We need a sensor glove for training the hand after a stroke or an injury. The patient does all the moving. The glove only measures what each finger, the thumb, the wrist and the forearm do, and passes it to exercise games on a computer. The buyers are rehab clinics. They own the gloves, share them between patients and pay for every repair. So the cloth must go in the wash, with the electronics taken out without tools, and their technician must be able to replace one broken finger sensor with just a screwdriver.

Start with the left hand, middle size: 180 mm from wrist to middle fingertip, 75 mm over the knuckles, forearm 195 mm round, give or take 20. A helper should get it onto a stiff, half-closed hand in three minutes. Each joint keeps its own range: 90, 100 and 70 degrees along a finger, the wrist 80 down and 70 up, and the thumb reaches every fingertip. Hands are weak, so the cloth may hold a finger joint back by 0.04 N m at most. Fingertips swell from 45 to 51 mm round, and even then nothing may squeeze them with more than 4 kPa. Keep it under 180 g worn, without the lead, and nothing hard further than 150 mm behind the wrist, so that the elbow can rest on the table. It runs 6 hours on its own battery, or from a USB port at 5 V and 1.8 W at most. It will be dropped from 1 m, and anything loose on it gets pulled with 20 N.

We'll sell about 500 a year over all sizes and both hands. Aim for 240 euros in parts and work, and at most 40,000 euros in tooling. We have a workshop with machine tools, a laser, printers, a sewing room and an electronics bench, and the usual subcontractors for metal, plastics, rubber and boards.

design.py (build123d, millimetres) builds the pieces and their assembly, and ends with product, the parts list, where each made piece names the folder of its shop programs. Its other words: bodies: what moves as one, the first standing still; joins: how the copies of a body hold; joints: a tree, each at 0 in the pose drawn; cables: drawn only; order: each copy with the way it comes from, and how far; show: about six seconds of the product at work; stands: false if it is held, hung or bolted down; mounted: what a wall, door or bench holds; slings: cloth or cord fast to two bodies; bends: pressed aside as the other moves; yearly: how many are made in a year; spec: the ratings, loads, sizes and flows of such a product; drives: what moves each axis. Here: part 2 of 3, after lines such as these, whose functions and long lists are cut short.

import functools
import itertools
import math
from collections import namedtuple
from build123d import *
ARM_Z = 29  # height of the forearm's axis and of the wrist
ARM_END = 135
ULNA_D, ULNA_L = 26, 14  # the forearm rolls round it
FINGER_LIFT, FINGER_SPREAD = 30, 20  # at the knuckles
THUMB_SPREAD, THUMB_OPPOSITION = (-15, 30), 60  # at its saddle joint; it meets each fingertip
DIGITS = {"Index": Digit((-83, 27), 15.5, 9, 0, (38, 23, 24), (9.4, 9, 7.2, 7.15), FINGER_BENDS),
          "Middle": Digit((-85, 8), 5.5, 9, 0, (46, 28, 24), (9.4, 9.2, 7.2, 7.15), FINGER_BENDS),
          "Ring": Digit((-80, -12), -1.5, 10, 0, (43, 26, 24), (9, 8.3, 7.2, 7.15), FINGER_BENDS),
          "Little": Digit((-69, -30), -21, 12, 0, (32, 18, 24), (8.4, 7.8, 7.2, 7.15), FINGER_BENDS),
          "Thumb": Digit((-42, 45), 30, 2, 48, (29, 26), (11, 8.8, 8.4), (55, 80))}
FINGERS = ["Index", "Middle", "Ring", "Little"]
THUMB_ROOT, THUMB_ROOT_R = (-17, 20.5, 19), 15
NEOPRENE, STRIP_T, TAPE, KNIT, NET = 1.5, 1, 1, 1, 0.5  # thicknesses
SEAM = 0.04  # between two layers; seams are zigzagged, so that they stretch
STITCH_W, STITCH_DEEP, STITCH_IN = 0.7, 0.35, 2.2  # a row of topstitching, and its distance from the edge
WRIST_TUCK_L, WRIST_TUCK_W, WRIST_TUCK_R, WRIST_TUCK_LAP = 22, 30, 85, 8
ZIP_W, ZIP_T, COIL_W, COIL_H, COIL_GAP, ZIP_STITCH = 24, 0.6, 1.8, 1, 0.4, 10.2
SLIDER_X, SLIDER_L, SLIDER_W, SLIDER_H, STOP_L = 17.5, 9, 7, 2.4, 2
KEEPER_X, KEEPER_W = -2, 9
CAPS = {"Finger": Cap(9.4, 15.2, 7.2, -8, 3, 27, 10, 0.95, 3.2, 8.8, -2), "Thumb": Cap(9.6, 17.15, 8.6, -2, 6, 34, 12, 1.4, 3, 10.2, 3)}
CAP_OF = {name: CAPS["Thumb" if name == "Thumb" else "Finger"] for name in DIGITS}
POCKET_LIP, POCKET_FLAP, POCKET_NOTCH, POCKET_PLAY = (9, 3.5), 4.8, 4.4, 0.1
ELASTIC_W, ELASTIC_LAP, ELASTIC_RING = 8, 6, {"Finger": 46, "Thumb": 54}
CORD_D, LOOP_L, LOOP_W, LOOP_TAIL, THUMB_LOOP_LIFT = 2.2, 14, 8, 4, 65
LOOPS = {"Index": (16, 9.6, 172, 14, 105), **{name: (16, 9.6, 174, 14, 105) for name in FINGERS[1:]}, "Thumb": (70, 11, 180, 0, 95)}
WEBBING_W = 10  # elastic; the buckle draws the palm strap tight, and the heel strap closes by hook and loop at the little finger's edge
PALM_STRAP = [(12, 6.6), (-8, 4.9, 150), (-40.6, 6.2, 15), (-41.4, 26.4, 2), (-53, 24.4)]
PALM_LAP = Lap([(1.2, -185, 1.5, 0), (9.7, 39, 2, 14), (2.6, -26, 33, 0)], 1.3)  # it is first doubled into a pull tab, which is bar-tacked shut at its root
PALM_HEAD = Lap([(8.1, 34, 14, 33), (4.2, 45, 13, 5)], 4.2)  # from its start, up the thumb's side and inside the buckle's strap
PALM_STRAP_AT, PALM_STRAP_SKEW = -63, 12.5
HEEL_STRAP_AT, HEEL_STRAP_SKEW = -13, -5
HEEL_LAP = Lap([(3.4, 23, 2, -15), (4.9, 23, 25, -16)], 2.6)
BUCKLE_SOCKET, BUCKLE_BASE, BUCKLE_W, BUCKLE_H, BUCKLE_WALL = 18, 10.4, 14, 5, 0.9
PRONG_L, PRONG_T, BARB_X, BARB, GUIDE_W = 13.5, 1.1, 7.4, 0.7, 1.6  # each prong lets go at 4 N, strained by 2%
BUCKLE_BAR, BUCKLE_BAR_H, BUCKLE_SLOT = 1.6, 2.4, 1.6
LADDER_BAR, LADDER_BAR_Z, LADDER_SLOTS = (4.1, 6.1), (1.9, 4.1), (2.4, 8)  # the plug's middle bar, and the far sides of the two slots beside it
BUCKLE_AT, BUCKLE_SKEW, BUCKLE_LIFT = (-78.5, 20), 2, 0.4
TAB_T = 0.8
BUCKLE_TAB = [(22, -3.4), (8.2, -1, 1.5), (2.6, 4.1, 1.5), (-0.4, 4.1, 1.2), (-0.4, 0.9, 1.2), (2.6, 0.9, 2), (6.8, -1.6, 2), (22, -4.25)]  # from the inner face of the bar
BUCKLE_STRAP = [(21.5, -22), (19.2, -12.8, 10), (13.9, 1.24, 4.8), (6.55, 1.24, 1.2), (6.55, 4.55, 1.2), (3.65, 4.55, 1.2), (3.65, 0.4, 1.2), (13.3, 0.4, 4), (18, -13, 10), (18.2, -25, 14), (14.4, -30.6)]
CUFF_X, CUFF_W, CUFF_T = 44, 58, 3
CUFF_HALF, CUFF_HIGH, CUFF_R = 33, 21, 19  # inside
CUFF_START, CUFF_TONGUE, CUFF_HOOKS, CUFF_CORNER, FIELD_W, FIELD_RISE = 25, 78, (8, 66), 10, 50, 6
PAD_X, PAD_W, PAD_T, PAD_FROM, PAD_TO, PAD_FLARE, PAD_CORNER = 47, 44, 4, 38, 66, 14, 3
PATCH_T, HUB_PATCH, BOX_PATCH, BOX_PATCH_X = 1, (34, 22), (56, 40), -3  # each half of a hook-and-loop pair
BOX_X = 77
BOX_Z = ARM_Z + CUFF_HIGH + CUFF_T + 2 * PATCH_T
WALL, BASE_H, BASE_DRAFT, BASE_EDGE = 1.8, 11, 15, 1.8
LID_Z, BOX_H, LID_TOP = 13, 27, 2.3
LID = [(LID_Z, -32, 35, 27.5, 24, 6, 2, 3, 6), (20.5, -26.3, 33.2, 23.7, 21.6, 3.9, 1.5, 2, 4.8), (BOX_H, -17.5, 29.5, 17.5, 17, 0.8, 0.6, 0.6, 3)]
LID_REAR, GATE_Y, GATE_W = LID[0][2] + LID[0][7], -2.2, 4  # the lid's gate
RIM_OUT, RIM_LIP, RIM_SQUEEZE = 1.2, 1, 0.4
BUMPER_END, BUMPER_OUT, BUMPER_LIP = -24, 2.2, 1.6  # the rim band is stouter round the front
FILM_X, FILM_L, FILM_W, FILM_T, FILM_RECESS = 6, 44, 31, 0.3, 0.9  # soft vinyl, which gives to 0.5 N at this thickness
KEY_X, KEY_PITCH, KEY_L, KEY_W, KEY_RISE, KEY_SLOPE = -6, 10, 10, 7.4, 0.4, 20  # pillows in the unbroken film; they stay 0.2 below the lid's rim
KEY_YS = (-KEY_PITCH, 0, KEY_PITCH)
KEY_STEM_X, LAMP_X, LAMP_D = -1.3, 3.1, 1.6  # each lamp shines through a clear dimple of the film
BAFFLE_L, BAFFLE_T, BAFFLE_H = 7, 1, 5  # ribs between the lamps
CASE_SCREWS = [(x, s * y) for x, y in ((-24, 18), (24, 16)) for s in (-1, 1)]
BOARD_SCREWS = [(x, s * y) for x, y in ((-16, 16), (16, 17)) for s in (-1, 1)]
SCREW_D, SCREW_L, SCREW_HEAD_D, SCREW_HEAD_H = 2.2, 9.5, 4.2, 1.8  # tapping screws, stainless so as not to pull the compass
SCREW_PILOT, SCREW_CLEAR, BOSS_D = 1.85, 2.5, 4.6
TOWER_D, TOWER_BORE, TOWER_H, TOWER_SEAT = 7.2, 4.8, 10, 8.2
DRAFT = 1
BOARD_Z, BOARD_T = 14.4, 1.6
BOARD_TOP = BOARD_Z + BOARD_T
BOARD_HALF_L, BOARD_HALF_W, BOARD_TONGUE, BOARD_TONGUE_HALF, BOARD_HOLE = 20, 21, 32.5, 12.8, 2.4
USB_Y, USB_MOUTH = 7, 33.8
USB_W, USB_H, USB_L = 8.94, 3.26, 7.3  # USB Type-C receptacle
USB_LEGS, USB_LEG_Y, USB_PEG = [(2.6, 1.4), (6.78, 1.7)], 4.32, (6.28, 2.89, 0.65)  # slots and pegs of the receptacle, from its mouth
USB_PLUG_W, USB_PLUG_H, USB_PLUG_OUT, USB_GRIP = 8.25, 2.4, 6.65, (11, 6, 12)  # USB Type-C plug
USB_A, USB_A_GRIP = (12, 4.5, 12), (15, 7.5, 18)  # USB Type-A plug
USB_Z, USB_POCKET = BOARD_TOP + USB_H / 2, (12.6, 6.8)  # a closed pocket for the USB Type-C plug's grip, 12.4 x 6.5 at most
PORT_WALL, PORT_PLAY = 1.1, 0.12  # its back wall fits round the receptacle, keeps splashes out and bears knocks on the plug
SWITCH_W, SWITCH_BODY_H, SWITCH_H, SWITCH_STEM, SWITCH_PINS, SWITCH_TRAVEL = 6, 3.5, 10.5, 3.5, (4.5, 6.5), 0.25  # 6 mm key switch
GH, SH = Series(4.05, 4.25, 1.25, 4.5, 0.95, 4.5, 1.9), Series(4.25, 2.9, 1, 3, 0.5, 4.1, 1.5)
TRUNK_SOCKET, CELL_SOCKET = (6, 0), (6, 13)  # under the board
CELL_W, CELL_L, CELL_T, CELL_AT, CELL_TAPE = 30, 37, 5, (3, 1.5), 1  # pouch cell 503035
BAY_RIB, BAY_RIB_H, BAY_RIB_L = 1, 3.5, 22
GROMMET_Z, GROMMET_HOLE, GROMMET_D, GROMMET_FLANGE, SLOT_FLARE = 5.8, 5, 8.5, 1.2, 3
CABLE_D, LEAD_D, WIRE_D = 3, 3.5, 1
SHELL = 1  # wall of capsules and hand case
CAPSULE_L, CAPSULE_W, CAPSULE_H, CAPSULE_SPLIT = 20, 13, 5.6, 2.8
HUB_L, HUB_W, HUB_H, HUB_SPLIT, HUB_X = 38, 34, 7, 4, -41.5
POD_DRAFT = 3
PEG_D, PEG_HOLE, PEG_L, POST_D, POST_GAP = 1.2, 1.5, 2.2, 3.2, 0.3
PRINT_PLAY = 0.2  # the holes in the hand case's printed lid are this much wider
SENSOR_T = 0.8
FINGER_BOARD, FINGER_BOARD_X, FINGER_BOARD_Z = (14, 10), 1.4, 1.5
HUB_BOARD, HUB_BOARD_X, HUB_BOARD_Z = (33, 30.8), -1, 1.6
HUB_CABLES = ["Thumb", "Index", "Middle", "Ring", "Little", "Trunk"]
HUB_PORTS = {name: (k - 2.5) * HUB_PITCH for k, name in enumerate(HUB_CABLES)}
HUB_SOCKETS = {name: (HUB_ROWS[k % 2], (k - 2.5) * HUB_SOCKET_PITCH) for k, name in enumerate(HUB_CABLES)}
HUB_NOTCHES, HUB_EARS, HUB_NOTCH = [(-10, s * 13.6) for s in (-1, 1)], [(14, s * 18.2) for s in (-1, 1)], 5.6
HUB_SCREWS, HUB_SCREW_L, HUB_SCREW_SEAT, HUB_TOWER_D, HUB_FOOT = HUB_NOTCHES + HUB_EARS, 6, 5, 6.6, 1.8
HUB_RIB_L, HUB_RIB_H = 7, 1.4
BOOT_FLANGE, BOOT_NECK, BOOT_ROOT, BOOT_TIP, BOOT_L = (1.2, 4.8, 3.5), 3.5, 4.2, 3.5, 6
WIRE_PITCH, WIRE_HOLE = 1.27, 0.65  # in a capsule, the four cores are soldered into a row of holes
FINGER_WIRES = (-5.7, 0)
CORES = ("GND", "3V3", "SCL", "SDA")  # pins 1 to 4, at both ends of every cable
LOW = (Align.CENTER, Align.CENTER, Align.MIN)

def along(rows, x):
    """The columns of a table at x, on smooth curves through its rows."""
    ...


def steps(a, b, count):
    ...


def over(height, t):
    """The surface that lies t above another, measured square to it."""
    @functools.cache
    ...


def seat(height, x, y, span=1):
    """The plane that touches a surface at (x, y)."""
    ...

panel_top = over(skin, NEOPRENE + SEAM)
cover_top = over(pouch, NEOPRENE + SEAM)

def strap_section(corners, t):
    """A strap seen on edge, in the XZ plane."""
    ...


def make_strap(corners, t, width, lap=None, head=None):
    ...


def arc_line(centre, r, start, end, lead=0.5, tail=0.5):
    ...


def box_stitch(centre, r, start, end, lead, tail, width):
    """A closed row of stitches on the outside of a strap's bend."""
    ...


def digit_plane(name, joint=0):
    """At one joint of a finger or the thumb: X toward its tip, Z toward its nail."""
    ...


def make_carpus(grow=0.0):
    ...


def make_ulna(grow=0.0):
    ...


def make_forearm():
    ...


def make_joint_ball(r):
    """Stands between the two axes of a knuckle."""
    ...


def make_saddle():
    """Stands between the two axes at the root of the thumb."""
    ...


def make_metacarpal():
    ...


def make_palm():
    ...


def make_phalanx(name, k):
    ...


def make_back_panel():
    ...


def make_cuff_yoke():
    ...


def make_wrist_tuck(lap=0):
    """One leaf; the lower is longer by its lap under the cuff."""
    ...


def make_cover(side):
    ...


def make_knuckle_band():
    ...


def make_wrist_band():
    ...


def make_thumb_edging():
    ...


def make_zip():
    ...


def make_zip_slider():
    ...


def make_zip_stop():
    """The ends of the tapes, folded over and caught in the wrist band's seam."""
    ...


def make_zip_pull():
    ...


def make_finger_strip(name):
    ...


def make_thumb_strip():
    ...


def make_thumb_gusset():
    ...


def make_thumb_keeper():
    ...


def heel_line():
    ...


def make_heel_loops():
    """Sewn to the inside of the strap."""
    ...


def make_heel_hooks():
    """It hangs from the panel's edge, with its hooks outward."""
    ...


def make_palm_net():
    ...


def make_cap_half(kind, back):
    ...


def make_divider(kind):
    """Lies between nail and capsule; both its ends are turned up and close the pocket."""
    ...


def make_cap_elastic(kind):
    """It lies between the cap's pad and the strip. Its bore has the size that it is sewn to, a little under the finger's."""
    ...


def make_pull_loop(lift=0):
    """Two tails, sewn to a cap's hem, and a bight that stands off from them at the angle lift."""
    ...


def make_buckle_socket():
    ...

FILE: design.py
def make_buckle_plug():
    """Two prongs and a guide on a ladder lock."""
    outer, slot = BUCKLE_W / 2 - BUCKLE_WALL - 0.1, WEBBING_W + 0.6
    inner, barb = outer - PRONG_T, outer + 0.1 + BARB
    with BuildPart() as plug:
        with BuildSketch():
            with Locations((BUCKLE_BASE / 2, 0)):
                RectangleRounded(BUCKLE_BASE - 0.1, BUCKLE_W, 1.2)
        extrude(amount=BUCKLE_H)
        chamfer(plug.faces().sort_by(Axis.Z)[-1].edges(), 0.3)
        with BuildSketch(Plane.XY.offset(BUCKLE_WALL + 0.1)):
            Polygon((1, inner), (1, outer), (-BARB_X, outer), (-BARB_X, barb), (-BARB_X - 2.5, barb), (-PRONG_L, inner), (-PRONG_L, inner - 0.8), (-BARB_X - 2.5, inner), align=None)  # prong
            mirror(about=Plane.XZ)
            with Locations((1 - PRONG_L / 2, 0)):
                Rectangle(PRONG_L, GUIDE_W)  # guide
        extrude(amount=BUCKLE_H - 2 * BUCKLE_WALL - 0.2)
        with BuildSketch(Plane.XZ):  # the webbing's way: two slots round the middle bar, and room for two layers under the end bar
            with Locations((LADDER_SLOTS[0], 0)):
                Rectangle(LADDER_SLOTS[1] - LADDER_SLOTS[0], BUCKLE_H, align=Align.MIN)
                Rectangle(BUCKLE_BASE, 2 * TAB_T, align=Align.MIN)
            with Locations((sum(LADDER_BAR) / 2, sum(LADDER_BAR_Z) / 2)):
                RectangleRounded(LADDER_BAR[1] - LADDER_BAR[0], LADDER_BAR_Z[1] - LADDER_BAR_Z[0], 0.8, mode=Mode.SUBTRACT)
        extrude(amount=slot / 2, both=True, mode=Mode.SUBTRACT)
    return plug.part


CUFF_CORNERS = [(side * (CUFF_HALF - CUFF_R), ARM_Z - CUFF_HIGH + CUFF_R) for side in (-1, 1)]  # centres of its two lower bends
FIELD_R = CUFF_R + CUFF_T + PATCH_T / 2
TONGUE_R = CUFF_R + 1.5 * CUFF_T + 2 * PATCH_T


def cuff_line():
    """One turn round the forearm, and the tongue that closes over its start."""
    y, top, low, r = CUFF_HALF + CUFF_T / 2, ARM_Z + CUFF_HIGH + CUFF_T / 2, ARM_Z - CUFF_HIGH - CUFF_T / 2, CUFF_R + CUFF_T / 2
    return [*arc_line(CUFF_CORNERS[0], r, -CUFF_START, 0)[:2], (y, low, r), (y, top, r), (-y, top, r), (-y, CUFF_T / 2, r), *arc_line(CUFF_CORNERS[1], TONGUE_R, 0, CUFF_TONGUE - 22, tail=CUFF_CORNER + 0.5)[1:]]


def make_cuff():
    with BuildPart() as cuff:
        extrude(strap_section(cuff_line(), CUFF_T), amount=CUFF_W / 2, both=True)
        fillet([e for e in cuff.edges() if abs(e.length - CUFF_T) < 0.01 and math.dist((e.center().X, e.center().Z), cuff_line()[-1]) < 0.01], CUFF_CORNER)
        add(box_stitch(CUFF_CORNERS[1], TONGUE_R + CUFF_T / 2, CUFF_HOOKS[0] + 6, CUFF_TONGUE - 22, 1.5, 3, FIELD_W - 2 * STITCH_IN), mode=Mode.SUBTRACT)
    return cuff.part


def make_cuff_loops():
    line = [*arc_line(CUFF_CORNERS[0], FIELD_R, -CUFF_START, 0)[:2], *arc_line(CUFF_CORNERS[1], FIELD_R, 0, 90, tail=FIELD_RISE)[1:]]
    return make_strap(line, PATCH_T, FIELD_W)


def make_cuff_hooks():
    return make_strap(arc_line(CUFF_CORNERS[1], FIELD_R + PATCH_T, *CUFF_HOOKS), PATCH_T, FIELD_W)


def pad_line():
    """Round the cuff's shoulder, about the centre of its bend."""
    return arc_line((0, 0), CUFF_R + CUFF_T + PAD_T / 2 + SEAM, 180 - PAD_TO, 180 - PAD_FROM, PAD_FLARE, PAD_T)


def make_cuff_pad():
    line = pad_line()
    with BuildPart() as pad:
        extrude(strap_section(line, PAD_T), amount=PAD_W / 2, both=True)
        ends = [e for e in pad.edges() if abs(e.length - PAD_T) < 0.01 and any(math.dist((e.center().X, e.center().Z), p) < 0.01 for p in (line[0], line[-1]))]
        fillet(ends, PAD_CORNER)
        add(box_stitch((0, 0), line[1][2] + PAD_T / 2, 180 - PAD_TO, 180 - PAD_FROM, PAD_FLARE - STITCH_IN, PAD_T - STITCH_IN, PAD_W - 2 * STITCH_IN), mode=Mode.SUBTRACT)
    return pad.part


def make_patch():
    with BuildPart() as tape:
        with BuildSketch():
            RectangleRounded(*HUB_PATCH, 3)
        extrude(amount=PATCH_T)
    return tape.part


def make_box_patch():
    """Notched where a driver reaches the box's screws."""
    with BuildPart() as tape:
        with BuildSketch():
            with Locations((BOX_PATCH_X, 0)):
                RectangleRounded(*BOX_PATCH, 1)
            with Locations(*[(x + math.copysign(TOWER_D / 2, x), y + math.copysign(TOWER_D / 2, y)) for x, y in CASE_SCREWS]):
                RectangleRounded(1.8 * TOWER_D, 1.8 * TOWER_D, 3, mode=Mode.SUBTRACT)
        extrude(amount=PATCH_T)
    return tape.part


# ---------------------------------------------------------------- forearm box
def box_plan(z, row, inset=0.0):
    """The box's outline: four bowed sides and round corners."""
    front, rear, half_front, half_rear, bow_front, bow_side, bow_rear, radius = row
    front, rear, half_front, half_rear = front + inset, rear - inset, half_front - inset, half_rear - inset
    with BuildSketch(Plane.XY.offset(z)) as plan:
        with BuildLine():
            ThreePointArc((front, half_front), (front - bow_front, 0), (front, -half_front))
            ThreePointArc((rear, -half_rear), (rear + bow_rear, 0), (rear, half_rear))
            for side in (-1, 1):
                ThreePointArc((front, side * half_front), ((front + rear) / 2, side * ((half_front + half_rear) / 2 + bow_side)), (rear, side * half_rear))
        make_face()
        fillet(plan.vertices(), max(radius - inset, 1))
    return plan.sketch


def seam_plan(z, inset=0.0):
    """The outline at the rim, at an even distance inside it."""
    arcs = box_plan(0, LID[0][1:]).edges()
    with BuildSketch(Plane.XY.offset(z)) as plan:
        with BuildLine():
            for arc in arcs:
                ThreePointArc(*[arc @ u + (arc.arc_center - arc @ u).normalized() * inset for u in (0, 0.5, 1)])
        make_face()
    return plan.sketch


def base_inset(z):
    return (BASE_H - z) * math.tan(math.radians(BASE_DRAFT))


BASE_SIDE = WALL / math.cos(math.radians(BASE_DRAFT))
TAPER = math.tan(math.radians(DRAFT))


def base_body(wall=0.0):
    low, high, side = wall, BASE_H + bool(wall), BASE_SIDE * wall / WALL
    with BuildPart() as body:
        loft([seam_plan(z, base_inset(z) + side) for z in (low, high)])
        fillet(body.faces().sort_by(Axis.Z)[0].edges(), BASE_EDGE - wall / 2)
    return body.part


def grommet_plane():
    """On the outside of the base's front wall, Z pointing out."""
    lean = math.radians(BASE_DRAFT)
    return Plane((LID[0][1] - LID[0][5] + base_inset(GROMMET_Z), 0, GROMMET_Z), (0, 1, 0), (-math.cos(lean), 0, -math.sin(lean)))


def grommet_slot(grow=0.0):
    """Open to the rim, so that the trunk drops in with its plug and grommet on. The rim band's lip keeps the grommet down."""
    half = GROMMET_HOLE / 2 + grow
    top = half + BASE_H * math.tan(math.radians(SLOT_FLARE))
    with BuildPart() as slot:
        with BuildSketch(grommet_plane()):
            with BuildLine():
                ThreePointArc((-half, 0), (0, half), (half, 0))
                Polyline((half, 0), (top, -BASE_H), (-top, -BASE_H), (-half, 0))
            make_face()
        extrude(amount=1.5 * WALL, both=True)
    return slot.part


def make_box_base():
    with BuildPart() as base:
        add(base_body())
        add(base_body(WALL), mode=Mode.SUBTRACT)
        with Locations(*[(x, y, WALL / 2) for x, y in CASE_SCREWS]):  # towers that take the screw heads
            Cone(TOWER_D / 2 + TAPER * TOWER_H, TOWER_D / 2, TOWER_H - WALL / 2, align=LOW)
        with Locations(*CASE_SCREWS):
            Cone(TOWER_BORE / 2 + TAPER * TOWER_SEAT, TOWER_BORE / 2, TOWER_SEAT, align=LOW, mode=Mode.SUBTRACT)
            Cylinder(SCREW_CLEAR / 2, TOWER_H, align=LOW, mode=Mode.SUBTRACT)
        with BuildSketch(Plane.XY.offset(WALL)):  # ribs of the cell's bay
            with Locations(*[(CELL_AT[0] + s * (CELL_W / 2 + 0.6 + BAY_RIB / 2), 0) for s in (-1, 1)]):
                Rectangle(BAY_RIB + 0.1, BAY_RIB_L)
        extrude(amount=BAY_RIB_H, taper=DRAFT)
        add(grommet_slot(), mode=Mode.SUBTRACT)
    return base.part


def lid_body(wall=0.0):
    """The lid's outside, or with a wall the room in it."""
    drop, inset = 0.6 * wall, 0.82 * wall
    top = BOX_H - wall * LID_TOP / WALL
    with BuildPart() as body:
        loft([box_plan(z, along(LID, z + drop), inset) for z in steps(LID_Z - bool(wall), top, 3)])
    return body.part


def key_outline(grow):
    with BuildSketch() as outline:
        with Locations(*[(KEY_X, y) for y in KEY_YS]):
            SlotOverall(KEY_L + 2 * grow, KEY_W + 2 * grow)
    return outline.sketch


def key_windows(grow=0.0):
    with BuildPart() as windows:
        extrude(key_outline(grow).moved(Pos(0, 0, BOX_H - FILM_RECESS)), amount=-LID_TOP, taper=-DRAFT)
    return windows.part


def port_block():
    """What stands round the USB port, inside the lid."""
    with BuildPart() as block:
        with BuildSketch(Plane.XY.offset(LID_Z)):
            with Locations((USB_MOUTH - PORT_WALL, USB_Y)):
                RectangleRounded(10, USB_POCKET[0] + 2 * PORT_WALL + 0.4, 0.6, align=(Align.MIN, Align.CENTER))
        extrude(amount=BOX_H - LID_Z, taper=-DRAFT / 2)
    return block.part


def port_hollow(out=10):
    """The pocket for the plug's grip, and the window for the receptacle."""
    with BuildPart() as hollow:
        with BuildSketch(Plane((USB_MOUTH, USB_Y, USB_Z), (0, 1, 0), (1, 0, 0))):
            RectangleRounded(*USB_POCKET, 1.5)
        extrude(amount=out, taper=-DRAFT)
        with BuildSketch(Plane((USB_MOUTH, USB_Y, USB_Z), (0, 1, 0), (1, 0, 0))):
            RectangleRounded(USB_W + 2 * PORT_PLAY, USB_H + 2 * PORT_PLAY, 1.2)
        extrude(amount=-2 * PORT_WALL)
    return hollow.part


def film_recess():
    with BuildPart() as recess:
        with BuildSketch(Plane.XY.offset(BOX_H - FILM_RECESS)):
            with Locations((FILM_X, 0)):
                RectangleRounded(FILM_L + 0.4, FILM_W + 0.4, 1.7)
        extrude(amount=2 * FILM_RECESS, taper=-3)
    return recess.part


def lid_bosses():
    """Where each boss stands, the height of its face, and the depth of its pilot hole, which is cored up to the wall."""
    roof = lambda x: BOX_H - LID_TOP - 0.2 if x > LID[-1][1] else TOWER_SEAT + SCREW_L + 1
    return [(p, z, roof(p[0]) - z) for places, z in ((CASE_SCREWS, TOWER_H), (BOARD_SCREWS, BOARD_TOP)) for p in places]


def make_box_lid():
    with BuildPart() as bosses:
        for (x, y), z, _ in lid_bosses():
            with Locations((x, y, z)):
                Cone(BOSS_D / 2, BOSS_D / 2 + TAPER * (BOX_H - z), BOX_H - z, align=LOW)
        add(port_block())
        with BuildSketch(Plane.XY.offset(BOX_H - LID_TOP - BAFFLE_H)):
            with Locations(*[(KEY_X + LAMP_X, side * KEY_PITCH / 2) for side in (-1, 1)]):
                SlotOverall(BAFFLE_L, BAFFLE_T)
        extrude(amount=BAFFLE_H + LID_TOP / 2, taper=-DRAFT)
        with BuildPart(mode=Mode.INTERSECT):
            add(lid_body(WALL / 2))
            extrude(seam_plan(LID_Z - 0.5, WALL), amount=-LID_Z / 2)
    with BuildPart() as lid:
        add(lid_body())
        add(lid_body(WALL), mode=Mode.SUBTRACT)
        add(bosses.part)
        with Locations((LID_REAR - 0.5, GATE_Y, LID_Z)):  # pad for the gate, under the rim band's lip
            Box(1, GATE_W, RIM_LIP, align=LOW)
        add([film_recess(), key_windows(), port_hollow()], mode=Mode.SUBTRACT)
        for (x, y), z, deep in lid_bosses():
            with Locations((x, y, z)):
                Cone(SCREW_PILOT / 2, SCREW_PILOT / 2 - 0.6 * TAPER * deep, deep, align=LOW, mode=Mode.SUBTRACT)
    return lid.part


RIM_MID = (BASE_H + LID_Z) / 2


def make_rim_band():
    """A bumper round the seam; its flange is squeezed between the shells, and its lips centre them."""
    flange, half, stout = (LID_Z - BASE_H + RIM_SQUEEZE) / 2, (LID_Z - BASE_H) / 2 + RIM_LIP, (LID_Z - BASE_H) / 2 + BUMPER_LIP
    with BuildPart() as band:
        for way in (-1, 1):
            loft([seam_plan(0, -BUMPER_OUT), seam_plan(way * stout, 0.6 - BUMPER_OUT)])
        with BuildSketch(Plane.XZ):
            Polygon((BUMPER_END, 0), (BUMPER_END - 1, stout + 1), (-BOX_X, stout + 1), (-BOX_X, -stout - 1), (BUMPER_END - 1, -stout - 1), align=None)
        extrude(amount=BOX_X, both=True, mode=Mode.INTERSECT)
        for way in (-1, 1):
            loft([seam_plan(0, -RIM_OUT), seam_plan(way * half, 0.35 - RIM_OUT)])
        for way in (-1, 1):
            loft([seam_plan(way * flange, -0.02), seam_plan(way * stout, -0.1)], mode=Mode.SUBTRACT)
            loft([seam_plan(0, WALL + 0.1), seam_plan(way * flange, WALL)], mode=Mode.SUBTRACT)
    return band.part


def film_outline(grow=0.0):
    with BuildSketch() as outline:
        with Locations((FILM_X, 0)):
            RectangleRounded(FILM_L + 2 * grow, FILM_W + 2 * grow, 1.5 + grow)
    return outline.sketch


def key_pillows(z):
    with BuildPart() as pillows:
        extrude(key_outline(0).moved(Pos(0, 0, z)), amount=KEY_RISE, taper=KEY_SLOPE)
        with Locations(*[(KEY_X + LAMP_X, y, z) for y in KEY_YS]):
            Cone(LAMP_D / 2 - KEY_RISE / 3, LAMP_D / 2, KEY_RISE, align=LOW, mode=Mode.SUBTRACT)
    return pillows.part


def make_face_panel():
    """One film without a hole, stuck down all round its three keys."""
    with BuildPart() as film:
        extrude(film_outline(), amount=FILM_T)
        add(key_pillows(FILM_T))
        add(key_pillows(0), mode=Mode.SUBTRACT)
    return film.part


SWITCHES = [(KEY_X + KEY_STEM_X, y) for y in KEY_YS]


def main_board_outline():
    with BuildSketch() as outline:
        Rectangle(2 * BOARD_HALF_L, 2 * BOARD_HALF_W)
        Rectangle(BOARD_TONGUE, 2 * BOARD_TONGUE_HALF, align=(Align.MIN, Align.CENTER))
        fillet(outline.vertices().filter_by(lambda v: abs(v.Y) > BOARD_TONGUE_HALF + 1), 2)
        fillet(outline.vertices().filter_by(lambda v: abs(abs(v.Y) - BOARD_TONGUE_HALF) < 0.01), 1)
    return outline.sketch


def make_main_board():
    with BuildPart() as board:
        extrude(main_board_outline(), amount=BOARD_T)
        with Locations(*BOARD_SCREWS):
            Hole(BOARD_HOLE / 2)
        with Locations(*SWITCHES):
            with GridLocations(*SWITCH_PINS, 2, 2):
                Hole(0.55)
        with BuildSketch():
            for side in (-1, 1):
                for back, long in USB_LEGS:
                    with Locations((USB_MOUTH - back, USB_Y + side * USB_LEG_Y)):
                        SlotOverall(long, 0.6)
                with Locations((USB_MOUTH - USB_PEG[0], USB_Y + side * USB_PEG[1])):
                    Circle(USB_PEG[2] / 2)
        extrude(amount=BOARD_T, mode=Mode.SUBTRACT)
    return board.part


def make_switch_body():
    with BuildPart() as body:
        Box(SWITCH_W, SWITCH_W, SWITCH_BODY_H, align=LOW)
        with Locations((0, 0, SWITCH_BODY_H)):
            Cylinder(SWITCH_STEM / 2 + 0.1, 2.6, mode=Mode.SUBTRACT)
        with Locations((0, 0, -1.1)):
            with GridLocations(*SWITCH_PINS, 2, 2):
                Box(0.7, 0.5, 4.8)
    return body.part


def make_switch_stem():
    with BuildPart() as stem:
        with Locations((0, 0, SWITCH_BODY_H - 0.8)):
            Cylinder(SWITCH_STEM / 2, SWITCH_H - SWITCH_BODY_H + 0.8, align=LOW)
        chamfer(stem.faces().sort_by(Axis.Z)[-1].edges(), 0.15)
    return stem.part


def make_usb_socket():
    """Its mouth lies on X = 0."""
    with BuildPart() as socket:
        with BuildSketch(Plane.YZ):
            RectangleRounded(USB_W, USB_H, 1.2)
        extrude(amount=-USB_L)
        with BuildSketch(Plane.YZ):
            SlotOverall(USB_PLUG_W + 0.09, USB_PLUG_H + 0.16)
            Rectangle(6.7, 0.7, mode=Mode.SUBTRACT)
        extrude(amount=-6.2, mode=Mode.SUBTRACT)
        for back, long in USB_LEGS:
            with Locations(*[(-back, side * USB_LEG_Y, -USB_H / 2) for side in (-1, 1)]):
                Box(long - 0.6, 0.26, 2.4)
    return socket.part


def make_usb_plug():
    wide, high, long = USB_GRIP
    front = USB_PLUG_OUT - 6.2
    with BuildPart() as plug:
        with BuildSketch(Plane.YZ.offset(front)):
            SlotOverall(USB_PLUG_W, USB_PLUG_H)
            Rectangle(6.75, 0.66, mode=Mode.SUBTRACT)  # its contacts pinch the tongue
        extrude(amount=-USB_PLUG_OUT)
        with BuildSketch(Plane.YZ.offset(front)):
            RectangleRounded(wide, high, 2)
        extrude(amount=long)
        chamfer(plug.faces().sort_by(Axis.X)[-1].edges(), 1)
        with Locations(Plane.YZ.offset(front + long)):
            Cone(LEAD_D / 2 + 1, LEAD_D / 2 + 0.4, 8, align=LOW)  # strain relief
        for k in range(3):  # its grooves
            with BuildSketch(Plane.YZ.offset(front + long + 1.2 + 2 * k)):
                Circle(LEAD_D)
                Circle(LEAD_D / 2 + 0.15, mode=Mode.SUBTRACT)
            extrude(amount=0.8, mode=Mode.SUBTRACT)
    return plug.part


def make_computer_plug():
    """USB Type-A, lying on Z = 0; its cable leaves at X = 0."""
    with BuildPart() as plug:
        with BuildSketch(Plane.YZ.offset(8)):
            with Locations((0, USB_A_GRIP[1] / 2)):
                RectangleRounded(*USB_A_GRIP[:2], 2)
        extrude(amount=USB_A_GRIP[2])
        with Locations(Pos(0, 0, USB_A_GRIP[1] / 2) * Rot(0, 90, 0)):
            Cone(LEAD_D / 2 + 0.4, LEAD_D / 2 + 1.2, 8, align=LOW)  # strain relief
        with Locations((8 + USB_A_GRIP[2] + USB_A[2] / 2, 0, USB_A_GRIP[1] / 2)):
            Box(USB_A[2], *USB_A[:2])
            with Locations((1, 0, 1)):
                Box(USB_A[2], USB_A[0] - 0.6, 1.9, mode=Mode.SUBTRACT)
    return plug.part

def socket_width(series, pins):
    return (pins - 1) * series.pitch + series.more


def make_socket(series, pins):
    """Stands on Z = 0, its keyed mouth toward +X."""
    with BuildPart() as socket:
        Box(series.long, socket_width(series, pins), series.high, align=LOW)
        with Locations((0.8, 0, 0.6)):
            Box(series.long, socket_width(series, pins) - 2 * series.wall, 2 * (series.z - 0.6), align=LOW, mode=Mode.SUBTRACT)
            Box(series.long, 2.1, series.high - 0.9, align=LOW, mode=Mode.SUBTRACT)
    return socket.part


def make_plug(series, pins):
    long = series.rear + series.long / 2 - 0.8
    with BuildPart() as plug:
        with Locations((series.rear - long / 2, 0, 0.62)):
            Box(long, socket_width(series, pins) - 2 * series.wall + 0.04, 2 * (series.z - 0.62), align=LOW)
            Box(long, 2.06, series.high - 0.94, align=LOW)  # key
    return plug.part


def make_cell():
    with BuildPart() as cell:
        Box(CELL_W, CELL_L, CELL_T, align=LOW)
        fillet(cell.edges().filter_by(Axis.Y), 1.5)
    return cell.part


def cell_tape_outline():
    with BuildSketch() as outline:
        RectangleRounded(CELL_W - 6, CELL_L - 9, 2)
    return outline.sketch


def make_cell_tape():
    with BuildPart() as tape:
        extrude(cell_tape_outline(), amount=CELL_TAPE)
    return tape.part


def make_grommet():
    with BuildPart() as grommet:
        with Locations((0, 0, GROMMET_FLANGE / 2), (0, 0, -WALL - GROMMET_FLANGE / 2)):
            Cylinder(GROMMET_D / 2, GROMMET_FLANGE)
        fillet(grommet.edges(), 0.45)
        with Locations((0, 0, -WALL / 2)):
            Cylinder(GROMMET_HOLE / 2, WALL)
        Cylinder(CABLE_D / 2, 10, mode=Mode.SUBTRACT)
    return grommet.part


def make_cable_tie():
    """Drawn tight round the trunk's jacket, behind the grommet."""
    with BuildPart() as tie:
        with BuildSketch():
            Circle(CABLE_D / 2 + 1)
            with Locations((CABLE_D / 2 + 1.8, 0)):
                RectangleRounded(3.6, 4.4, 0.8)
            Circle(CABLE_D / 2, mode=Mode.SUBTRACT)
        extrude(amount=2.5)
    return tie.part


def make_screw(long):
    with BuildPart() as screw:
        with BuildSketch(Plane.XZ):
            Polygon((0, -long), (0.2, -long), (SCREW_D / 2, 1.76 - long), (SCREW_D / 2, 0), (SCREW_HEAD_D / 2, 0), (SCREW_HEAD_D / 2, 1), (1.4, SCREW_HEAD_H), (0, SCREW_HEAD_H), align=None)
        revolve(axis=Axis.Z)
        with Locations((0, 0, SCREW_HEAD_H)):
            for turn in (0, 90):
                Box(2, 0.5, 2, rotation=(0, 0, turn), mode=Mode.SUBTRACT)
    return screw.part


# ---------------------------------------------------------------- sensor cases: a tray and a lid, shut on the cables' boots
# A capsule is glued shut, since ultrasound would harm its gyroscope, and is changed with its cable as one spare. The hand case opens by four screws.
# length, width, height, height of the seam, corner radius, height of the board, ports as (x, y, heading inward), places of the board's pads, screws
Pod = namedtuple("Pod", "long wide high split corner board_z ports pads screws")
CAPSULE_PEGS, HUB_PEGS = [(6.3, 2.5), (-1.4, -2.9)], [(-15, 9.5), (-1, -13)]  # they set the sensor's axes and the lid, and let both go on one way only
PODS = {"Capsule": Pod(CAPSULE_L, CAPSULE_W, CAPSULE_H, CAPSULE_SPLIT, 2, FINGER_BOARD_Z, [(-CAPSULE_L / 2, 0, 0)], [(x, -y) for x, y in CAPSULE_PEGS], []),
        "Hand sensor": Pod(HUB_L, HUB_W, HUB_H, HUB_SPLIT, 2, HUB_BOARD_Z, [(HUB_L / 2, y, 180) for y in HUB_PORTS.values()], [(-15, -9.5), (12, 12), (12, -12), (3, 0)], HUB_SCREWS)}
PEGS = {"Capsule": CAPSULE_PEGS, "Hand sensor": HUB_PEGS}


def pod_plan(kind, inset):
    p = PODS[kind]
    with BuildSketch(Plane.XY.offset(p.split)) as plan:
        RectangleRounded(p.long - 2 * inset, p.wide - 2 * inset, p.corner - inset)
    return plan.sketch


def pod_body(kind, way, wall=0.0):
    """The outside of the tray (way -1) or lid (way 1), or with a wall the room in it."""
    p = PODS[kind]
    with BuildPart() as body:
        extrude(pod_plan(kind, wall), amount=way * ((p.high - p.split if way > 0 else p.split) - wall), taper=POD_DRAFT)
        far = body.faces().sort_by(Axis.Z)[-1 if way > 0 else 0]
        fillet(far.edges(), (1.5 if way > 0 else 1.2) - wall)
    return body.part


def pod_ports(kind):
    p = PODS[kind]
    with BuildPart() as ports:
        for x, y, heading in p.ports:
            with Locations(Pos(x, y, p.split) * Rot(0, 0, heading) * Rot(0, 90, 0)):
                Cylinder(BOOT_NECK / 2, 3 * SHELL)
    return ports.part


def make_pod_tray(kind):
    p = PODS[kind]
    with BuildPart() as tray:
        add(pod_body(kind, -1))
        add(pod_body(kind, -1, SHELL), mode=Mode.SUBTRACT)
        with Locations(*[(x, y, SHELL) for x, y in PEGS[kind] + p.pads]):  # pads that the board is glued on
            Cylinder(PEG_D, p.board_z - SHELL, align=LOW)
        with Locations(*[(x, y, p.board_z) for x, y in PEGS[kind]]):
            Cylinder(PEG_D / 2, PEG_L - 0.2, align=LOW)
            with Locations((0, 0, PEG_L - 0.2)):
                Cone(PEG_D / 2, PEG_D / 2 - 0.2, 0.2, align=LOW)
        for x, y in p.screws:
            with Locations((x, y, -HUB_FOOT)):
                Cylinder(BOSS_D / 2 + 0.2, p.split + HUB_FOOT, align=LOW)
            with Locations((x, y, p.split)):
                Hole(SCREW_PILOT / 2)
        add(pod_ports(kind), mode=Mode.SUBTRACT)
    return tray.part


def make_pod_lid(kind):
    p = PODS[kind]
    face, play = p.board_z + SENSOR_T + POST_GAP, PRINT_PLAY if kind == "Hand sensor" else 0
    with BuildPart() as lid:
        add(pod_body(kind, 1))
        add(pod_body(kind, 1, SHELL), mode=Mode.SUBTRACT)
        with Locations(*[(x, y, face) for x, y in PEGS[kind]]):  # posts that go over the pegs
            Cone(POST_D / 2, POST_D / 2 + 0.05, p.high - SHELL - face, align=LOW)
            Cylinder((PEG_HOLE + play) / 2, p.high - SHELL - face, align=LOW, mode=Mode.SUBTRACT)
        if p.screws:
            with BuildSketch(Plane.YZ.offset(p.long / 2 - p.corner)):  # rib over the cable wall, bowed like the cover
                with BuildLine():
                    foot = (p.wide / 2 - p.corner, p.high - SHELL / 2)
                    ThreePointArc((-foot[0], p.high), (0, p.high + HUB_RIB_H), (foot[0], p.high))
                    Polyline((foot[0], p.high), foot, (-foot[0], foot[1]), (-foot[0], p.high))
                make_face()
            extrude(amount=-HUB_RIB_L)
        for x, y in p.screws:
            with Locations((x, y, p.split)):
                Cylinder(HUB_TOWER_D / 2, p.high - p.split - SHELL / 2, align=LOW)
            with Locations((x, y, p.high + HUB_RIB_H)):
                CounterBoreHole((SCREW_CLEAR + play) / 2, SCREW_HEAD_D / 2 + 0.25, p.high + HUB_RIB_H - HUB_SCREW_SEAT)
        add(pod_ports(kind), mode=Mode.SUBTRACT)
    return lid.part


def make_cable_boot():
    """The outside of the case's wall lies on X = 0, and the case toward +X."""
    wall = SHELL + 0.1
    with BuildPart() as boot:
        with BuildSketch():
            Polygon((-BOOT_L, 0), (wall, 0), (wall, BOOT_NECK / 2), (0, BOOT_NECK / 2), (0, BOOT_ROOT / 2), (-BOOT_L, BOOT_TIP / 2), align=None)
        revolve(axis=Axis.X)
        with BuildSketch(Plane.YZ.offset(wall)):
            RectangleRounded(*BOOT_FLANGE[1:], 0.5)
        extrude(amount=BOOT_FLANGE[0])
        Cylinder(CABLE_D / 2, 3 * BOOT_L, rotation=(0, 90, 0), mode=Mode.SUBTRACT)
    return boot.part


FINGER_PEGS = [(x - FINGER_BOARD_X, y) for x, y in CAPSULE_PEGS]


def finger_board_outline():
    with BuildSketch() as outline:
        RectangleRounded(*FINGER_BOARD, 1.8)
    return outline.sketch


def make_finger_board():
    with BuildPart() as board:
        extrude(finger_board_outline(), amount=SENSOR_T)
        with Locations(*FINGER_PEGS):
            Hole(PEG_HOLE / 2)
        with Locations(FINGER_WIRES):
            with GridLocations(0, WIRE_PITCH, 1, len(CORES)):
                Hole(WIRE_HOLE / 2)
    return board.part


def hand_board_outline():
    """About the case's middle, and notched round the screws' posts."""
    with BuildSketch() as outline:
        with Locations((HUB_BOARD_X, 0)):
            RectangleRounded(*HUB_BOARD, 1.8)
        with Locations(*[(x, y + math.copysign(HUB_NOTCH / 2, y)) for x, y in HUB_NOTCHES]):
            SlotOverall(2 * HUB_NOTCH, HUB_NOTCH, rotation=90, mode=Mode.SUBTRACT)
    return outline.sketch


def make_hand_board():
    with BuildPart() as board:
        extrude(hand_board_outline(), amount=SENSOR_T)
        with Locations(*HUB_PEGS):
            Hole(PEG_HOLE / 2)
    return board.part


# ---------------------------------------------------------------- places
BOX = Pos(BOX_X, 0, BOX_Z)
ACROSS = Rot(0, 0, 90)  # lays a strap's section across the arm
UPSIDE_DOWN = Rot(180, 0, 0)
HUB_SEAT = seat(panel_top, HUB_X, 0, HUB_PATCH[0] / 2).location
HUB = HUB_SEAT * Pos(0, 0, 2 * PATCH_T)
HUB_PLUGS = {name: HUB * Pos(*at, HUB_BOARD_Z + SENSOR_T) for name, at in HUB_SOCKETS.items()}
SLIDER = seat(over(cover_top, ZIP_T + SEAM), SLIDER_X, 0, SLIDER_L / 2).location
BUCKLE = seat(over(cover_top, TAPE + BUCKLE_LIFT), *BUCKLE_AT, 6).location * Rot(0, 0, 90 + BUCKLE_SKEW) * Pos((BUCKLE_SOCKET - BUCKLE_BASE) / 2, 0, 0)
CUFF = Pos(CUFF_X + CUFF_W / 2, 0, 0) * ACROSS
PALM = Pos(PALM_STRAP_AT, 0, 0) * Rot(0, 0, 90 + PALM_STRAP_SKEW)
HEEL = Pos(HEEL_STRAP_AT, 0, 0) * Rot(0, 0, 90 + HEEL_STRAP_SKEW)
LOWER_TUCK = Pos(CUFF_X - WRIST_TUCK_L / 2, 0, ARM_Z + CUFF_HIGH - NET / 2)
TRUNK_PLUG = BOX * Pos(*TRUNK_SOCKET, BOARD_Z) * Rot(0, 180, 0)
CELL_PLUG = BOX * Pos(*CELL_SOCKET, BOARD_Z) * Rot(0, 0, 90) * UPSIDE_DOWN
USB = BOX * Pos(USB_MOUTH, USB_Y, USB_Z)
COMPUTER_PLUG = Pos(152, -26, 0) * Rot(0, 0, -90)
GROMMET = BOX * grommet_plane().location
JOINT = {name: [digit_plane(name, k).location for k in range(len(d.bones))] for name, d in DIGITS.items()}
TIP = {name: JOINT[name][-1] for name in DIGITS}
CAPSULE = {name: TIP[name] * Pos(CAP_OF[name].pocket + POCKET_PLAY + CAPSULE_L / 2, 0, CAP_OF[name].floor + NET) for name in DIGITS}
BOOTS = [case * Pos(x, y, PODS[kind].split) * Rot(0, 0, heading)
         for case, kind in (*[(CAPSULE[name], "Capsule") for name in DIGITS], (HUB, "Hand sensor")) for x, y, heading in PODS[kind].ports]


def loop_place(name):
    """Its tails are sewn to the hem of the cap's back, just behind the pad; the thumb's lie on the pad."""
    below, radius, turn, sag, twist = LOOPS[name]
    return TIP[name] * Rot(-below, 0, 0) * Pos(CAP_OF[name].pad_mouth - LOOP_TAIL * (name in FINGERS), radius, 0) * Rot(0, 0, turn) * Rot(0, sag, 0) * Rot(twist, 0, 0)


if __name__ == "__main__":
    fingertip, cap_back, cap_pad, divider, pull_loop = make_phalanx("Index", 2), make_cap_half("Finger", True), make_cap_half("Finger", False), make_divider("Finger"), make_pull_loop()
    tray, lid, finger_board, boot, patch_tape, box_tape = make_pod_tray("Capsule"), make_pod_lid("Capsule"), make_finger_board(), make_cable_boot(), make_patch(), make_box_patch()
    switch_body, switch_stem, screw, short_screw, socket, plug = make_switch_body(), make_switch_stem(), make_screw(SCREW_L), make_screw(HUB_SCREW_L), make_socket(SH, 4), make_plug(SH, 4)
    pad, elastic = make_cuff_pad(), make_cap_elastic("Finger")
    assembly = Compound(children=[
        Location() * make_ulna(),  # Wearer ulna-1
        Location() * make_forearm(),  # Wearer forearm-1
        Location() * make_carpus(),  # Wearer carpus-1
        Location() * make_palm(),  # Wearer palm-1
        JOINT["Index"][0] * make_joint_ball(DIGITS["Index"].radii[0]),  # Wearer index knuckle-1
        JOINT["Middle"][0] * make_joint_ball(DIGITS["Middle"].radii[0]),  # Wearer middle knuckle-1
        JOINT["Ring"][0] * make_joint_ball(DIGITS["Ring"].radii[0]),  # Wearer ring knuckle-1
        JOINT["Little"][0] * make_joint_ball(DIGITS["Little"].radii[0]),  # Wearer little knuckle-1
        JOINT["Index"][0] * make_phalanx("Index", 0),  # Wearer index first phalanx-1
        JOINT["Index"][1] * make_phalanx("Index", 1),  # Wearer index second phalanx-1
        JOINT["Middle"][0] * make_phalanx("Middle", 0),  # Wearer middle first phalanx-1
        JOINT["Middle"][1] * make_phalanx("Middle", 1),  # Wearer middle second phalanx-1
        JOINT["Ring"][0] * make_phalanx("Ring", 0),  # Wearer ring first phalanx-1
        JOINT["Ring"][1] * make_phalanx("Ring", 1),  # Wearer ring second phalanx-1
        JOINT["Little"][0] * make_phalanx("Little", 0),  # Wearer little first phalanx-1
        JOINT["Little"][1] * make_phalanx("Little", 1),  # Wearer little second phalanx-1
        *[TIP[name] * fingertip for name in FINGERS],  # Wearer fingertip
        Location() * make_saddle(),  # Wearer thumb saddle-1
        Location() * make_metacarpal(),  # Wearer thumb metacarpal-1
        JOINT["Thumb"][0] * make_phalanx("Thumb", 0),  # Wearer thumb first phalanx-1
        TIP["Thumb"] * make_phalanx("Thumb", 1),  # Wearer thumb tip-1
        Location() * make_back_panel(),  # Back panel-1
        Location() * make_cuff_yoke(),  # Cuff yoke-1
        LOWER_TUCK * Pos(0, 0, NET + SEAM) * ACROSS * make_wrist_tuck(),  # Upper wrist tuck-1
        LOWER_TUCK * Pos(WRIST_TUCK_LAP / 2, 0, 0) * ACROSS * make_wrist_tuck(WRIST_TUCK_LAP),  # Lower wrist tuck-1
        Location() * make_cover(1),  # Thumb side cover-1
        Location() * make_cover(-1),  # Outer cover-1
        Location() * make_zip(),  # Zip-1
        SLIDER * make_zip_slider(),  # Zip slider-1
        SLIDER * Pos((SLIDER_L + STOP_L) / 2, 0, 0) * make_zip_stop(),  # Zip stop-1
        SLIDER * Pos(1, 0, SLIDER_H + 0.05) * make_zip_pull(),  # Zip pull-1
        Location() * make_knuckle_band(),  # Knuckle band-1
        Location() * make_wrist_band(),  # Wrist band-1
        Location() * make_thumb_edging(),  # Thumb edging-1
        Location() * make_finger_strip("Index"),  # Index strip-1
        Location() * make_finger_strip("Middle"),  # Middle strip-1
        Location() * make_finger_strip("Ring"),  # Ring strip-1
        Location() * make_finger_strip("Little"),  # Little strip-1
        JOINT["Thumb"][0] * make_thumb_strip(),  # Thumb strip-1
        Location() * make_thumb_gusset(),  # Thumb gusset-1
        JOINT["Thumb"][0] * Pos(KEEPER_X, 0, 0) * Rot(-DIGITS["Thumb"].roll, 0, 0) * ACROSS * make_thumb_keeper(),  # Thumb keeper-1
        *[TIP[name] * cap_back for name in FINGERS],  # Cap back
        *[TIP[name] * UPSIDE_DOWN * cap_pad for name in FINGERS],  # Cap pad
        *[TIP[name] * Pos(0, 0, CAPS["Finger"].floor) * divider for name in FINGERS],  # Pocket divider
        *[TIP[name] * Pos(CAPS["Finger"].pad_mouth, 0, 0) * elastic for name in FINGERS],  # Cap elastic
        TIP["Thumb"] * make_cap_half("Thumb", True),  # Thumb cap back-1
        TIP["Thumb"] * UPSIDE_DOWN * make_cap_half("Thumb", False),  # Thumb cap pad-1
        TIP["Thumb"] * Pos(0, 0, CAPS["Thumb"].floor) * make_divider("Thumb"),  # Thumb pocket divider-1
        TIP["Thumb"] * Pos(CAPS["Thumb"].pad_mouth, 0, 0) * make_cap_elastic("Thumb"),  # Thumb cap elastic-1
        *[loop_place(name) * pull_loop for name in FINGERS],  # Pull loop
        loop_place("Thumb") * make_pull_loop(THUMB_LOOP_LIFT),  # Thumb pull loop-1
        UPSIDE_DOWN * make_palm_net(),  # Palm net-1
        PALM * make_strap(PALM_STRAP, TAPE, WEBBING_W, PALM_LAP, PALM_HEAD),  # Palm strap-1
        HEEL * make_strap(heel_line(), TAPE, WEBBING_W, HEEL_LAP),  # Heel strap-1
        HEEL * make_heel_loops(),  # Heel loop tape-1
        HEEL * make_heel_hooks(),  # Heel hook tab-1
        BUCKLE * make_buckle_socket(),  # Buckle socket-1
        BUCKLE * make_buckle_plug(),  # Buckle plug-1
        BUCKLE * Pos(BUCKLE_BAR - BUCKLE_SOCKET, 0, 0) * Rot(0, 0, 180) * make_strap(BUCKLE_TAB, TAB_T, WEBBING_W),  # Buckle tab-1
        BUCKLE * make_strap(BUCKLE_STRAP, TAB_T, WEBBING_W),  # Buckle strap-1
        CUFF * make_cuff(),  # Cuff-1
        CUFF * make_cuff_loops(),  # Cuff loop field-1
        CUFF * make_cuff_hooks(),  # Cuff hook field-1
        *[Pos(PAD_X + PAD_W / 2, side * (CUFF_HALF - CUFF_R), ARM_Z + CUFF_HIGH - CUFF_R) * Rot(0, 0, 90 * side) * pad for side in (1, -1)],  # Cuff pad
        HUB_SEAT * patch_tape,  # Loop patch-1
        HUB_SEAT * Pos(0, 0, PATCH_T) * patch_tape,  # Hook patch-1
        BOX * Pos(0, 0, -2 * PATCH_T) * box_tape,  # Box loop patch-1
        BOX * Pos(0, 0, -PATCH_T) * box_tape,  # Box hook patch-1
        BOX * make_box_base(),  # Box base-1
        BOX * Pos(0, 0, RIM_MID) * make_rim_band(),  # Rim band-1
        BOX * make_box_lid(),  # Box lid-1
        BOX * Pos(0, 0, BOX_H - FILM_RECESS) * make_face_panel(),  # Face panel-1
        BOX * Pos(0, 0, BOARD_Z) * make_main_board(),  # Main board-1
        *[BOX * Pos(x, y, BOARD_TOP) * switch_body for x, y in SWITCHES],  # Key switch body
        *[BOX * Pos(x, y, BOARD_TOP) * switch_stem for x, y in SWITCHES],  # Key switch stem
        USB * make_usb_socket(),  # USB socket-1
        USB * make_usb_plug(),  # USB plug-1
        COMPUTER_PLUG * make_computer_plug(),  # Computer plug-1
        TRUNK_PLUG * make_socket(GH, 4),  # Trunk socket-1
        TRUNK_PLUG * make_plug(GH, 4),  # Trunk plug-1
        CELL_PLUG * make_socket(GH, 3),  # Cell socket-1
        CELL_PLUG * make_plug(GH, 3),  # Cell plug-1
        BOX * Pos(*CELL_AT, WALL) * make_cell_tape(),  # Cell tape-1
        BOX * Pos(*CELL_AT, WALL + CELL_TAPE) * make_cell(),  # Cell-1
        GROMMET * make_grommet(),  # Grommet-1
        GROMMET * Pos(0, 0, -WALL - GROMMET_FLANGE - 2.5) * make_cable_tie(),  # Cable tie-1
        *[BOX * Pos(x, y, z) * UPSIDE_DOWN * screw for places, z in ((CASE_SCREWS, TOWER_SEAT), (BOARD_SCREWS, BOARD_Z)) for x, y in places],  # Box screw
        HUB * make_pod_tray("Hand sensor"),  # Hand sensor tray-1
        HUB * make_pod_lid("Hand sensor"),  # Hand sensor lid-1
        HUB * Pos(0, 0, HUB_BOARD_Z) * make_hand_board(),  # Hand board-1
        *[place * socket for place in HUB_PLUGS.values()],  # Sensor socket
        *[place * plug for place in HUB_PLUGS.values()],  # Sensor plug
        *[HUB * Pos(x, y, HUB_SCREW_SEAT) * short_screw for x, y in HUB_SCREWS],  # Hand sensor screw
        *[CAPSULE[name] * tray for name in DIGITS],  # Capsule tray
        *[CAPSULE[name] * lid for name in DIGITS],  # Capsule lid
        *[CAPSULE[name] * Pos(FINGER_BOARD_X, 0, FINGER_BOARD_Z) * finger_board for name in DIGITS],  # Finger board
        *[place * boot for place in BOOTS],  # Cable boot
    ])


# ---------------------------------------------------------------- product
BLUE, BLACK, SKIN = "#2b35a6 fabric", "#1c1c1f fabric", "#dcab92 rubber"
WEARER = {"bought": "wearer's left hand and forearm", "material": "silicone", "finish": SKIN, "prop": True}
HOOK_AND_LOOP = "hook-and-loop fastener, die-cut"
ZIP = "coil zip No. 3, closed end, 100 mm, with slider"
BUCKLE_NAME = "side-release buckle 10 mm, acetal, black"
SWITCH_NAME = "key switch 6 x 6 mm, stem 10.5 high, 3.5 N, 12 V 50 mA"


def made(name, material, finish):
    return {name: {"folder": name.lower().replace(" ", "_"), "material": material, "finish": finish}}


def bought(name, what, material, finish, grams, **more):
    return {name: {"bought": what, "material": material, "finish": finish, "grams": grams, **more}}


def phalanges(name):
    """The wearer's copies from knuckle to tip."""
    if name == "Thumb":
        return ["Wearer thumb first phalanx-1", "Wearer thumb tip-1"]
    return [f"Wearer {name.lower()} first phalanx-1", f"Wearer {name.lower()} second phalanx-1", f"Wearer fingertip-{FINGERS.index(name) + 1}"]


def cap_parts(name):
    """Back, pad, divider, elastic, loop, tray, lid, board and cable boot on one fingertip."""
    k = list(DIGITS).index(name) + 1
    sewn = [f"Thumb {piece.lower()}-1" if name == "Thumb" else f"{piece}-{k}" for piece in ("Cap back", "Cap pad", "Pocket divider", "Cap elastic", "Pull loop")]
    return sewn + [f"{piece}-{k}" for piece in ("Capsule tray", "Capsule lid", "Finger board", "Cable boot")]


def links(name):
    return [f"{name.lower()} {part}" for part in (("first", "tip") if name == "Thumb" else ("first", "second", "tip"))]


def joint_names(name):
    return [f"{name.lower()} {part}" for part in (("knuckle", "end joint") if name == "Thumb" else ("knuckle", "middle joint", "end joint"))]


def copies(piece, count):
    return [f"{piece}-{k + 1}" for k in range(count)]


def point(place, *xyz):
    return [round(v, 2) for v in (place * Pos(*xyz)).position]


def heading(place, *xyz):
    return [round(v, 4) for v in ((place * Pos(*xyz)).position - place.position).normalized()]


WORLD = Location()
HUB_BOOTS = copies("Cable boot", len(BOOTS))[len(DIGITS):]
SENSOR_SOCKETS, SENSOR_PLUGS, HAND_SCREWS = copies("Sensor socket", len(HUB_CABLES)), copies("Sensor plug", len(HUB_CABLES)), copies("Hand sensor screw", len(HUB_SCREWS))
BOX_SCREWS = copies("Box screw", len(CASE_SCREWS + BOARD_SCREWS))
KNUCKLE_BALLS = {name: f"Wearer {name.lower()} knuckle-1" for name in FINGERS}
HAND_COPIES = ["Wearer ulna-1", "Wearer forearm-1", "Wearer carpus-1", "Wearer palm-1", "Wearer thumb saddle-1", "Wearer thumb metacarpal-1", *KNUCKLE_BALLS.values(),
               *[c for name in DIGITS for c in phalanges(name)]]

PIECES = {c.rpartition("-")[0]: WEARER for c in HAND_COPIES}
for name in ("Back panel", "Cuff yoke", "Thumb side cover", "Outer cover", *[f"{d} strip" for d in DIGITS], "Cuff"):
    PIECES |= made(name, "fabric", BLUE)
for name in ("Knuckle band", "Wrist band", "Thumb edging", "Thumb gusset", "Thumb keeper", "Cap back", "Cap pad", "Pocket divider", "Thumb cap back", "Thumb cap pad", "Thumb pocket divider",
             "Palm net", "Palm strap", "Heel strap", "Buckle tab", "Buckle strap", "Cuff pad", "Upper wrist tuck", "Lower wrist tuck"):
    PIECES |= made(name, "fabric", BLACK)
for name in ("Box base", "Box lid", "Capsule tray", "Capsule lid"):
    PIECES |= made(name, "ABS", "#232426 plastic")
for name in ("Hand sensor tray", "Hand sensor lid"):
    PIECES |= made(name, "PA12", "#232426 plastic")
for name, size, grams in (("Loop patch", "pair 34 x 22", 0.25), ("Hook patch", "pair 34 x 22", 0.25), ("Box loop patch", "pair 56 x 40", 0.6), ("Box hook patch", "pair 56 x 40", 0.6),
                          ("Cuff loop field", "pair 50 wide", 1.2), ("Cuff hook field", "pair 50 wide", 0.4), ("Heel hook tab", "pair 10 wide", 0.12), ("Heel loop tape", "pair 10 wide", 0.11)):
    PIECES |= bought(name, f"{HOOK_AND_LOOP} {size}", "fabric", BLACK, grams)
for name, long in (("Box screw", SCREW_L), ("Hand sensor screw", HUB_SCREW_L)):
    PIECES[name] = {"bought": f"TAPPING {SCREW_D}x{long}", "material": "stainless steel 304", "finish": "stainless steel"}
for name, ring in zip(("Cap elastic", "Thumb cap elastic"), ELASTIC_RING.values()):
    PIECES |= bought(name, f"light knit elastic {ELASTIC_W} mm, cut to {ring + ELASTIC_LAP} mm, sewn to a ring of {ring} mm", "fabric", BLACK, 0.12)
for name in ("Main board", "Hand board", "Finger board"):
    PIECES |= made(name, "FR4", "green")
PIECES |= (made("Rim band", "TPE", "#a4a7a6 rubber") | made("Face panel", "PVC", "#eef1f4 plastic") | made("Cell tape", "foam", "grey foam")
           | bought("Zip", ZIP, "fabric", "#2a2a2c fabric", 1.6) | bought("Zip slider", ZIP, "zinc", "black paint", 0.8) | bought("Zip stop", ZIP, "fabric", BLACK, 0.02)
           | bought("Zip pull", ZIP, "zinc", "black paint", 0.4)
           | {name: {"bought": "elastic cord 2.2 mm, cut to 42 mm", "material": "rubber", "finish": BLACK, "grams": 0.15} for name in ("Pull loop", "Thumb pull loop")}
           | bought("Buckle socket", BUCKLE_NAME, "pom", "black plastic", 0.6) | bought("Buckle plug", BUCKLE_NAME, "pom", "black plastic", 0.6)
           | bought("Key switch body", SWITCH_NAME, "pa6", "black plastic", 0.25) | bought("Key switch stem", SWITCH_NAME, "pom", "black plastic", 0.08)
           | bought("USB socket", "USB-C receptacle GCT USB4105, 16 pins, 5 V 3 A", "stainless steel 304", "nickel", 0.6)
           | bought("USB plug", "USB-C plug, moulded on the 1.8 m lead, 5 V 3 A", "pvc", "black plastic", 2.5)
           | bought("Computer plug", "USB-A plug, moulded on the 1.8 m lead, 5 V 2 A", "pvc", "black plastic", 4)
           | bought("Trunk socket", "JST GH board socket SM04B-GHS-TB, 4 pins, 1 A", "pa6", "#e8e2cf plastic", 0.2)
           | bought("Trunk plug", "JST GH crimp plug GHR-04V-S, 4 pins, 1 A", "pa6", "white plastic", 0.1)
           | bought("Cell socket", "JST GH board socket SM03B-GHS-TB, 3 pins, 1 A", "pa6", "#e8e2cf plastic", 0.2)
           | bought("Cell plug", "JST GH crimp plug GHR-03V-S, 3 pins, 1 A", "pa6", "white plastic", 0.1)
           | bought("Cell", "lithium pouch cell 503035, 3.7 V, 0.5 Ah, with protection board and 10k NTC thermistor", "cell in aluminium foil", "aluminium", 10.5)
           | bought("Grommet", "rubber grommet for a 5 mm hole, 5 x 3, 1.8 mm panel", "rubber", "black rubber", 0.15)
           | bought("Sensor socket", "JST SH board socket SM04B-SRSS-TB, 4 pins, 1 A", "pa6", "#e8e2cf plastic", 0.1)
           | bought("Sensor plug", "JST SH crimp plug SHR-04V-S, 4 pins, 1 A", "pa6", "white plastic", 0.05)
           | bought("Cable boot", "strain relief boot, TPU, moulded on the 3 mm four-core cable", "TPU", "black rubber", 0.06)
           | bought("Cable tie", "nylon tie, 2.5 mm wide, for a 3 mm cable", "pa6", "black plastic", 0.1))
PIECES["Face panel"]["flexible"] = True

BODIES = {"elbow": ["Wearer ulna-1", "Computer plug-1"],
          "forearm": ["Wearer forearm-1", "Cuff-1", *copies("Cuff pad", 2), "Cuff loop field-1", "Cuff hook field-1", "Box loop patch-1", "Box hook patch-1",
                      "Cuff yoke-1", "Upper wrist tuck-1", "Lower wrist tuck-1", "Wrist band-1",
                      "Zip slider-1", "Zip pull-1", "Zip stop-1", "Box base-1", "Rim band-1", "Box lid-1", "Face panel-1", "Main board-1", *copies("Key switch body", 3),
                      "USB socket-1", "USB plug-1", "Trunk socket-1", "Trunk plug-1", "Cell socket-1", "Cell plug-1", "Cell tape-1", "Cell-1", "Grommet-1", "Cable tie-1",
                      *BOX_SCREWS],
          "carpus": ["Wearer carpus-1"],
          "hand": ["Wearer palm-1", "Back panel-1", "Thumb side cover-1", "Outer cover-1", "Zip-1", "Knuckle band-1", "Thumb edging-1", *[f"{name} strip-1" for name in DIGITS],
                   "Thumb gusset-1", "Thumb keeper-1", "Palm net-1", "Palm strap-1", "Heel strap-1", "Buckle socket-1", "Buckle plug-1", "Buckle tab-1", "Buckle strap-1",
                   "Heel loop tape-1", "Heel hook tab-1", "Loop patch-1", "Hook patch-1", "Hand sensor tray-1", "Hand sensor lid-1", "Hand board-1",
                   *HUB_BOOTS, *SENSOR_SOCKETS, *SENSOR_PLUGS, *HAND_SCREWS],
          "saddle": ["Wearer thumb saddle-1"],
          "metacarpal": ["Wearer thumb metacarpal-1"]}


def hinge(name, on, moves, at, axis, reach):
    return {"name": name, "type": "hinge", "on": on, "moves": moves, "at": at, "axis": axis, "range": reach, "holds_by": "hand", "lifted": True}


WRIST = [0, 0, ARM_Z]
JOINTS = [hinge("forearm rotation", "elbow", "forearm", [ARM_END - ULNA_L / 2, 0, ARM_Z], [1, 0, 0], [-85, 85]),
          hinge("wrist bend", "forearm", "carpus", WRIST, [0, 1, 0], [-80, 70]),
          hinge("wrist tilt", "carpus", "hand", WRIST, [0, 0, 1], [-20, 30]),
          hinge("thumb spread", "hand", "saddle", list(THUMB_ROOT), [0, 0, 1], list(THUMB_SPREAD)) | {"after": {"thumb opposition": THUMB_OPPOSITION / 2}},  # it passes under the index
          hinge("thumb opposition", "saddle", "metacarpal", list(THUMB_ROOT), [-1, 0, 0], [0, THUMB_OPPOSITION])]
OVER_WRIST = ["Back panel-1", "Thumb side cover-1", "Outer cover-1", "Zip-1"]  # cloth that folds as the wrist bends
JOINS, SLINGS = [], [[copy, "hand", "forearm"] for copy in OVER_WRIST]
for name, digit in DIGITS.items():
    chain, strip = ["metacarpal" if name == "Thumb" else f"{name.lower()} ball", *links(name)], f"{name} strip-1"
    if name in FINGERS:
        BODIES[chain[0]] = [KNUCKLE_BALLS[name]]
        aside = {f"{other.lower()} spread": math.copysign(FINGER_SPREAD, k - FINGERS.index(name)) for k, other in enumerate(FINGERS) if other != name}  # its neighbours give way
        JOINTS.append(hinge(f"{name.lower()} spread", "hand", chain[0], point(JOINT[name][0], 0, 0, 0), heading(JOINT[name][0], 0, 0, 1), [-FINGER_SPREAD, FINGER_SPREAD]) | {"after": aside})
    for k, (joint, bone) in enumerate(zip(joint_names(name), phalanges(name))):
        BODIES[chain[k + 1]] = [bone]
        lift = FINGER_LIFT if k == 0 and name in FINGERS else 0
        JOINTS.append(hinge(joint, chain[k], chain[k + 1], point(JOINT[name][k], 0, 0, 0), heading(JOINT[name][k], 0, 1, 0), [-lift, digit.bends[k]]))
    back, under, divider, elastic, loop, tray, lid, board, boot = cap_parts(name)
    BODIES[chain[-1]] += cap_parts(name)
    SLINGS.append([strip, "hand", chain[-1]])
    JOINS += [[a, b, "sew"] for a, b in ((back, under), (divider, back), (elastic, under), (loop, back if name in FINGERS else under), (strip, divider), (strip, back), (strip, elastic),
                                         (strip, "Heel strap-1" if name == "Thumb" else "Back panel-1"))]
    JOINS += [[board, tray, "glue"], [lid, tray, "glue"], [elastic, phalanges(name)[-1], "clamp"]]  # the stretched band grips the fingertip all round
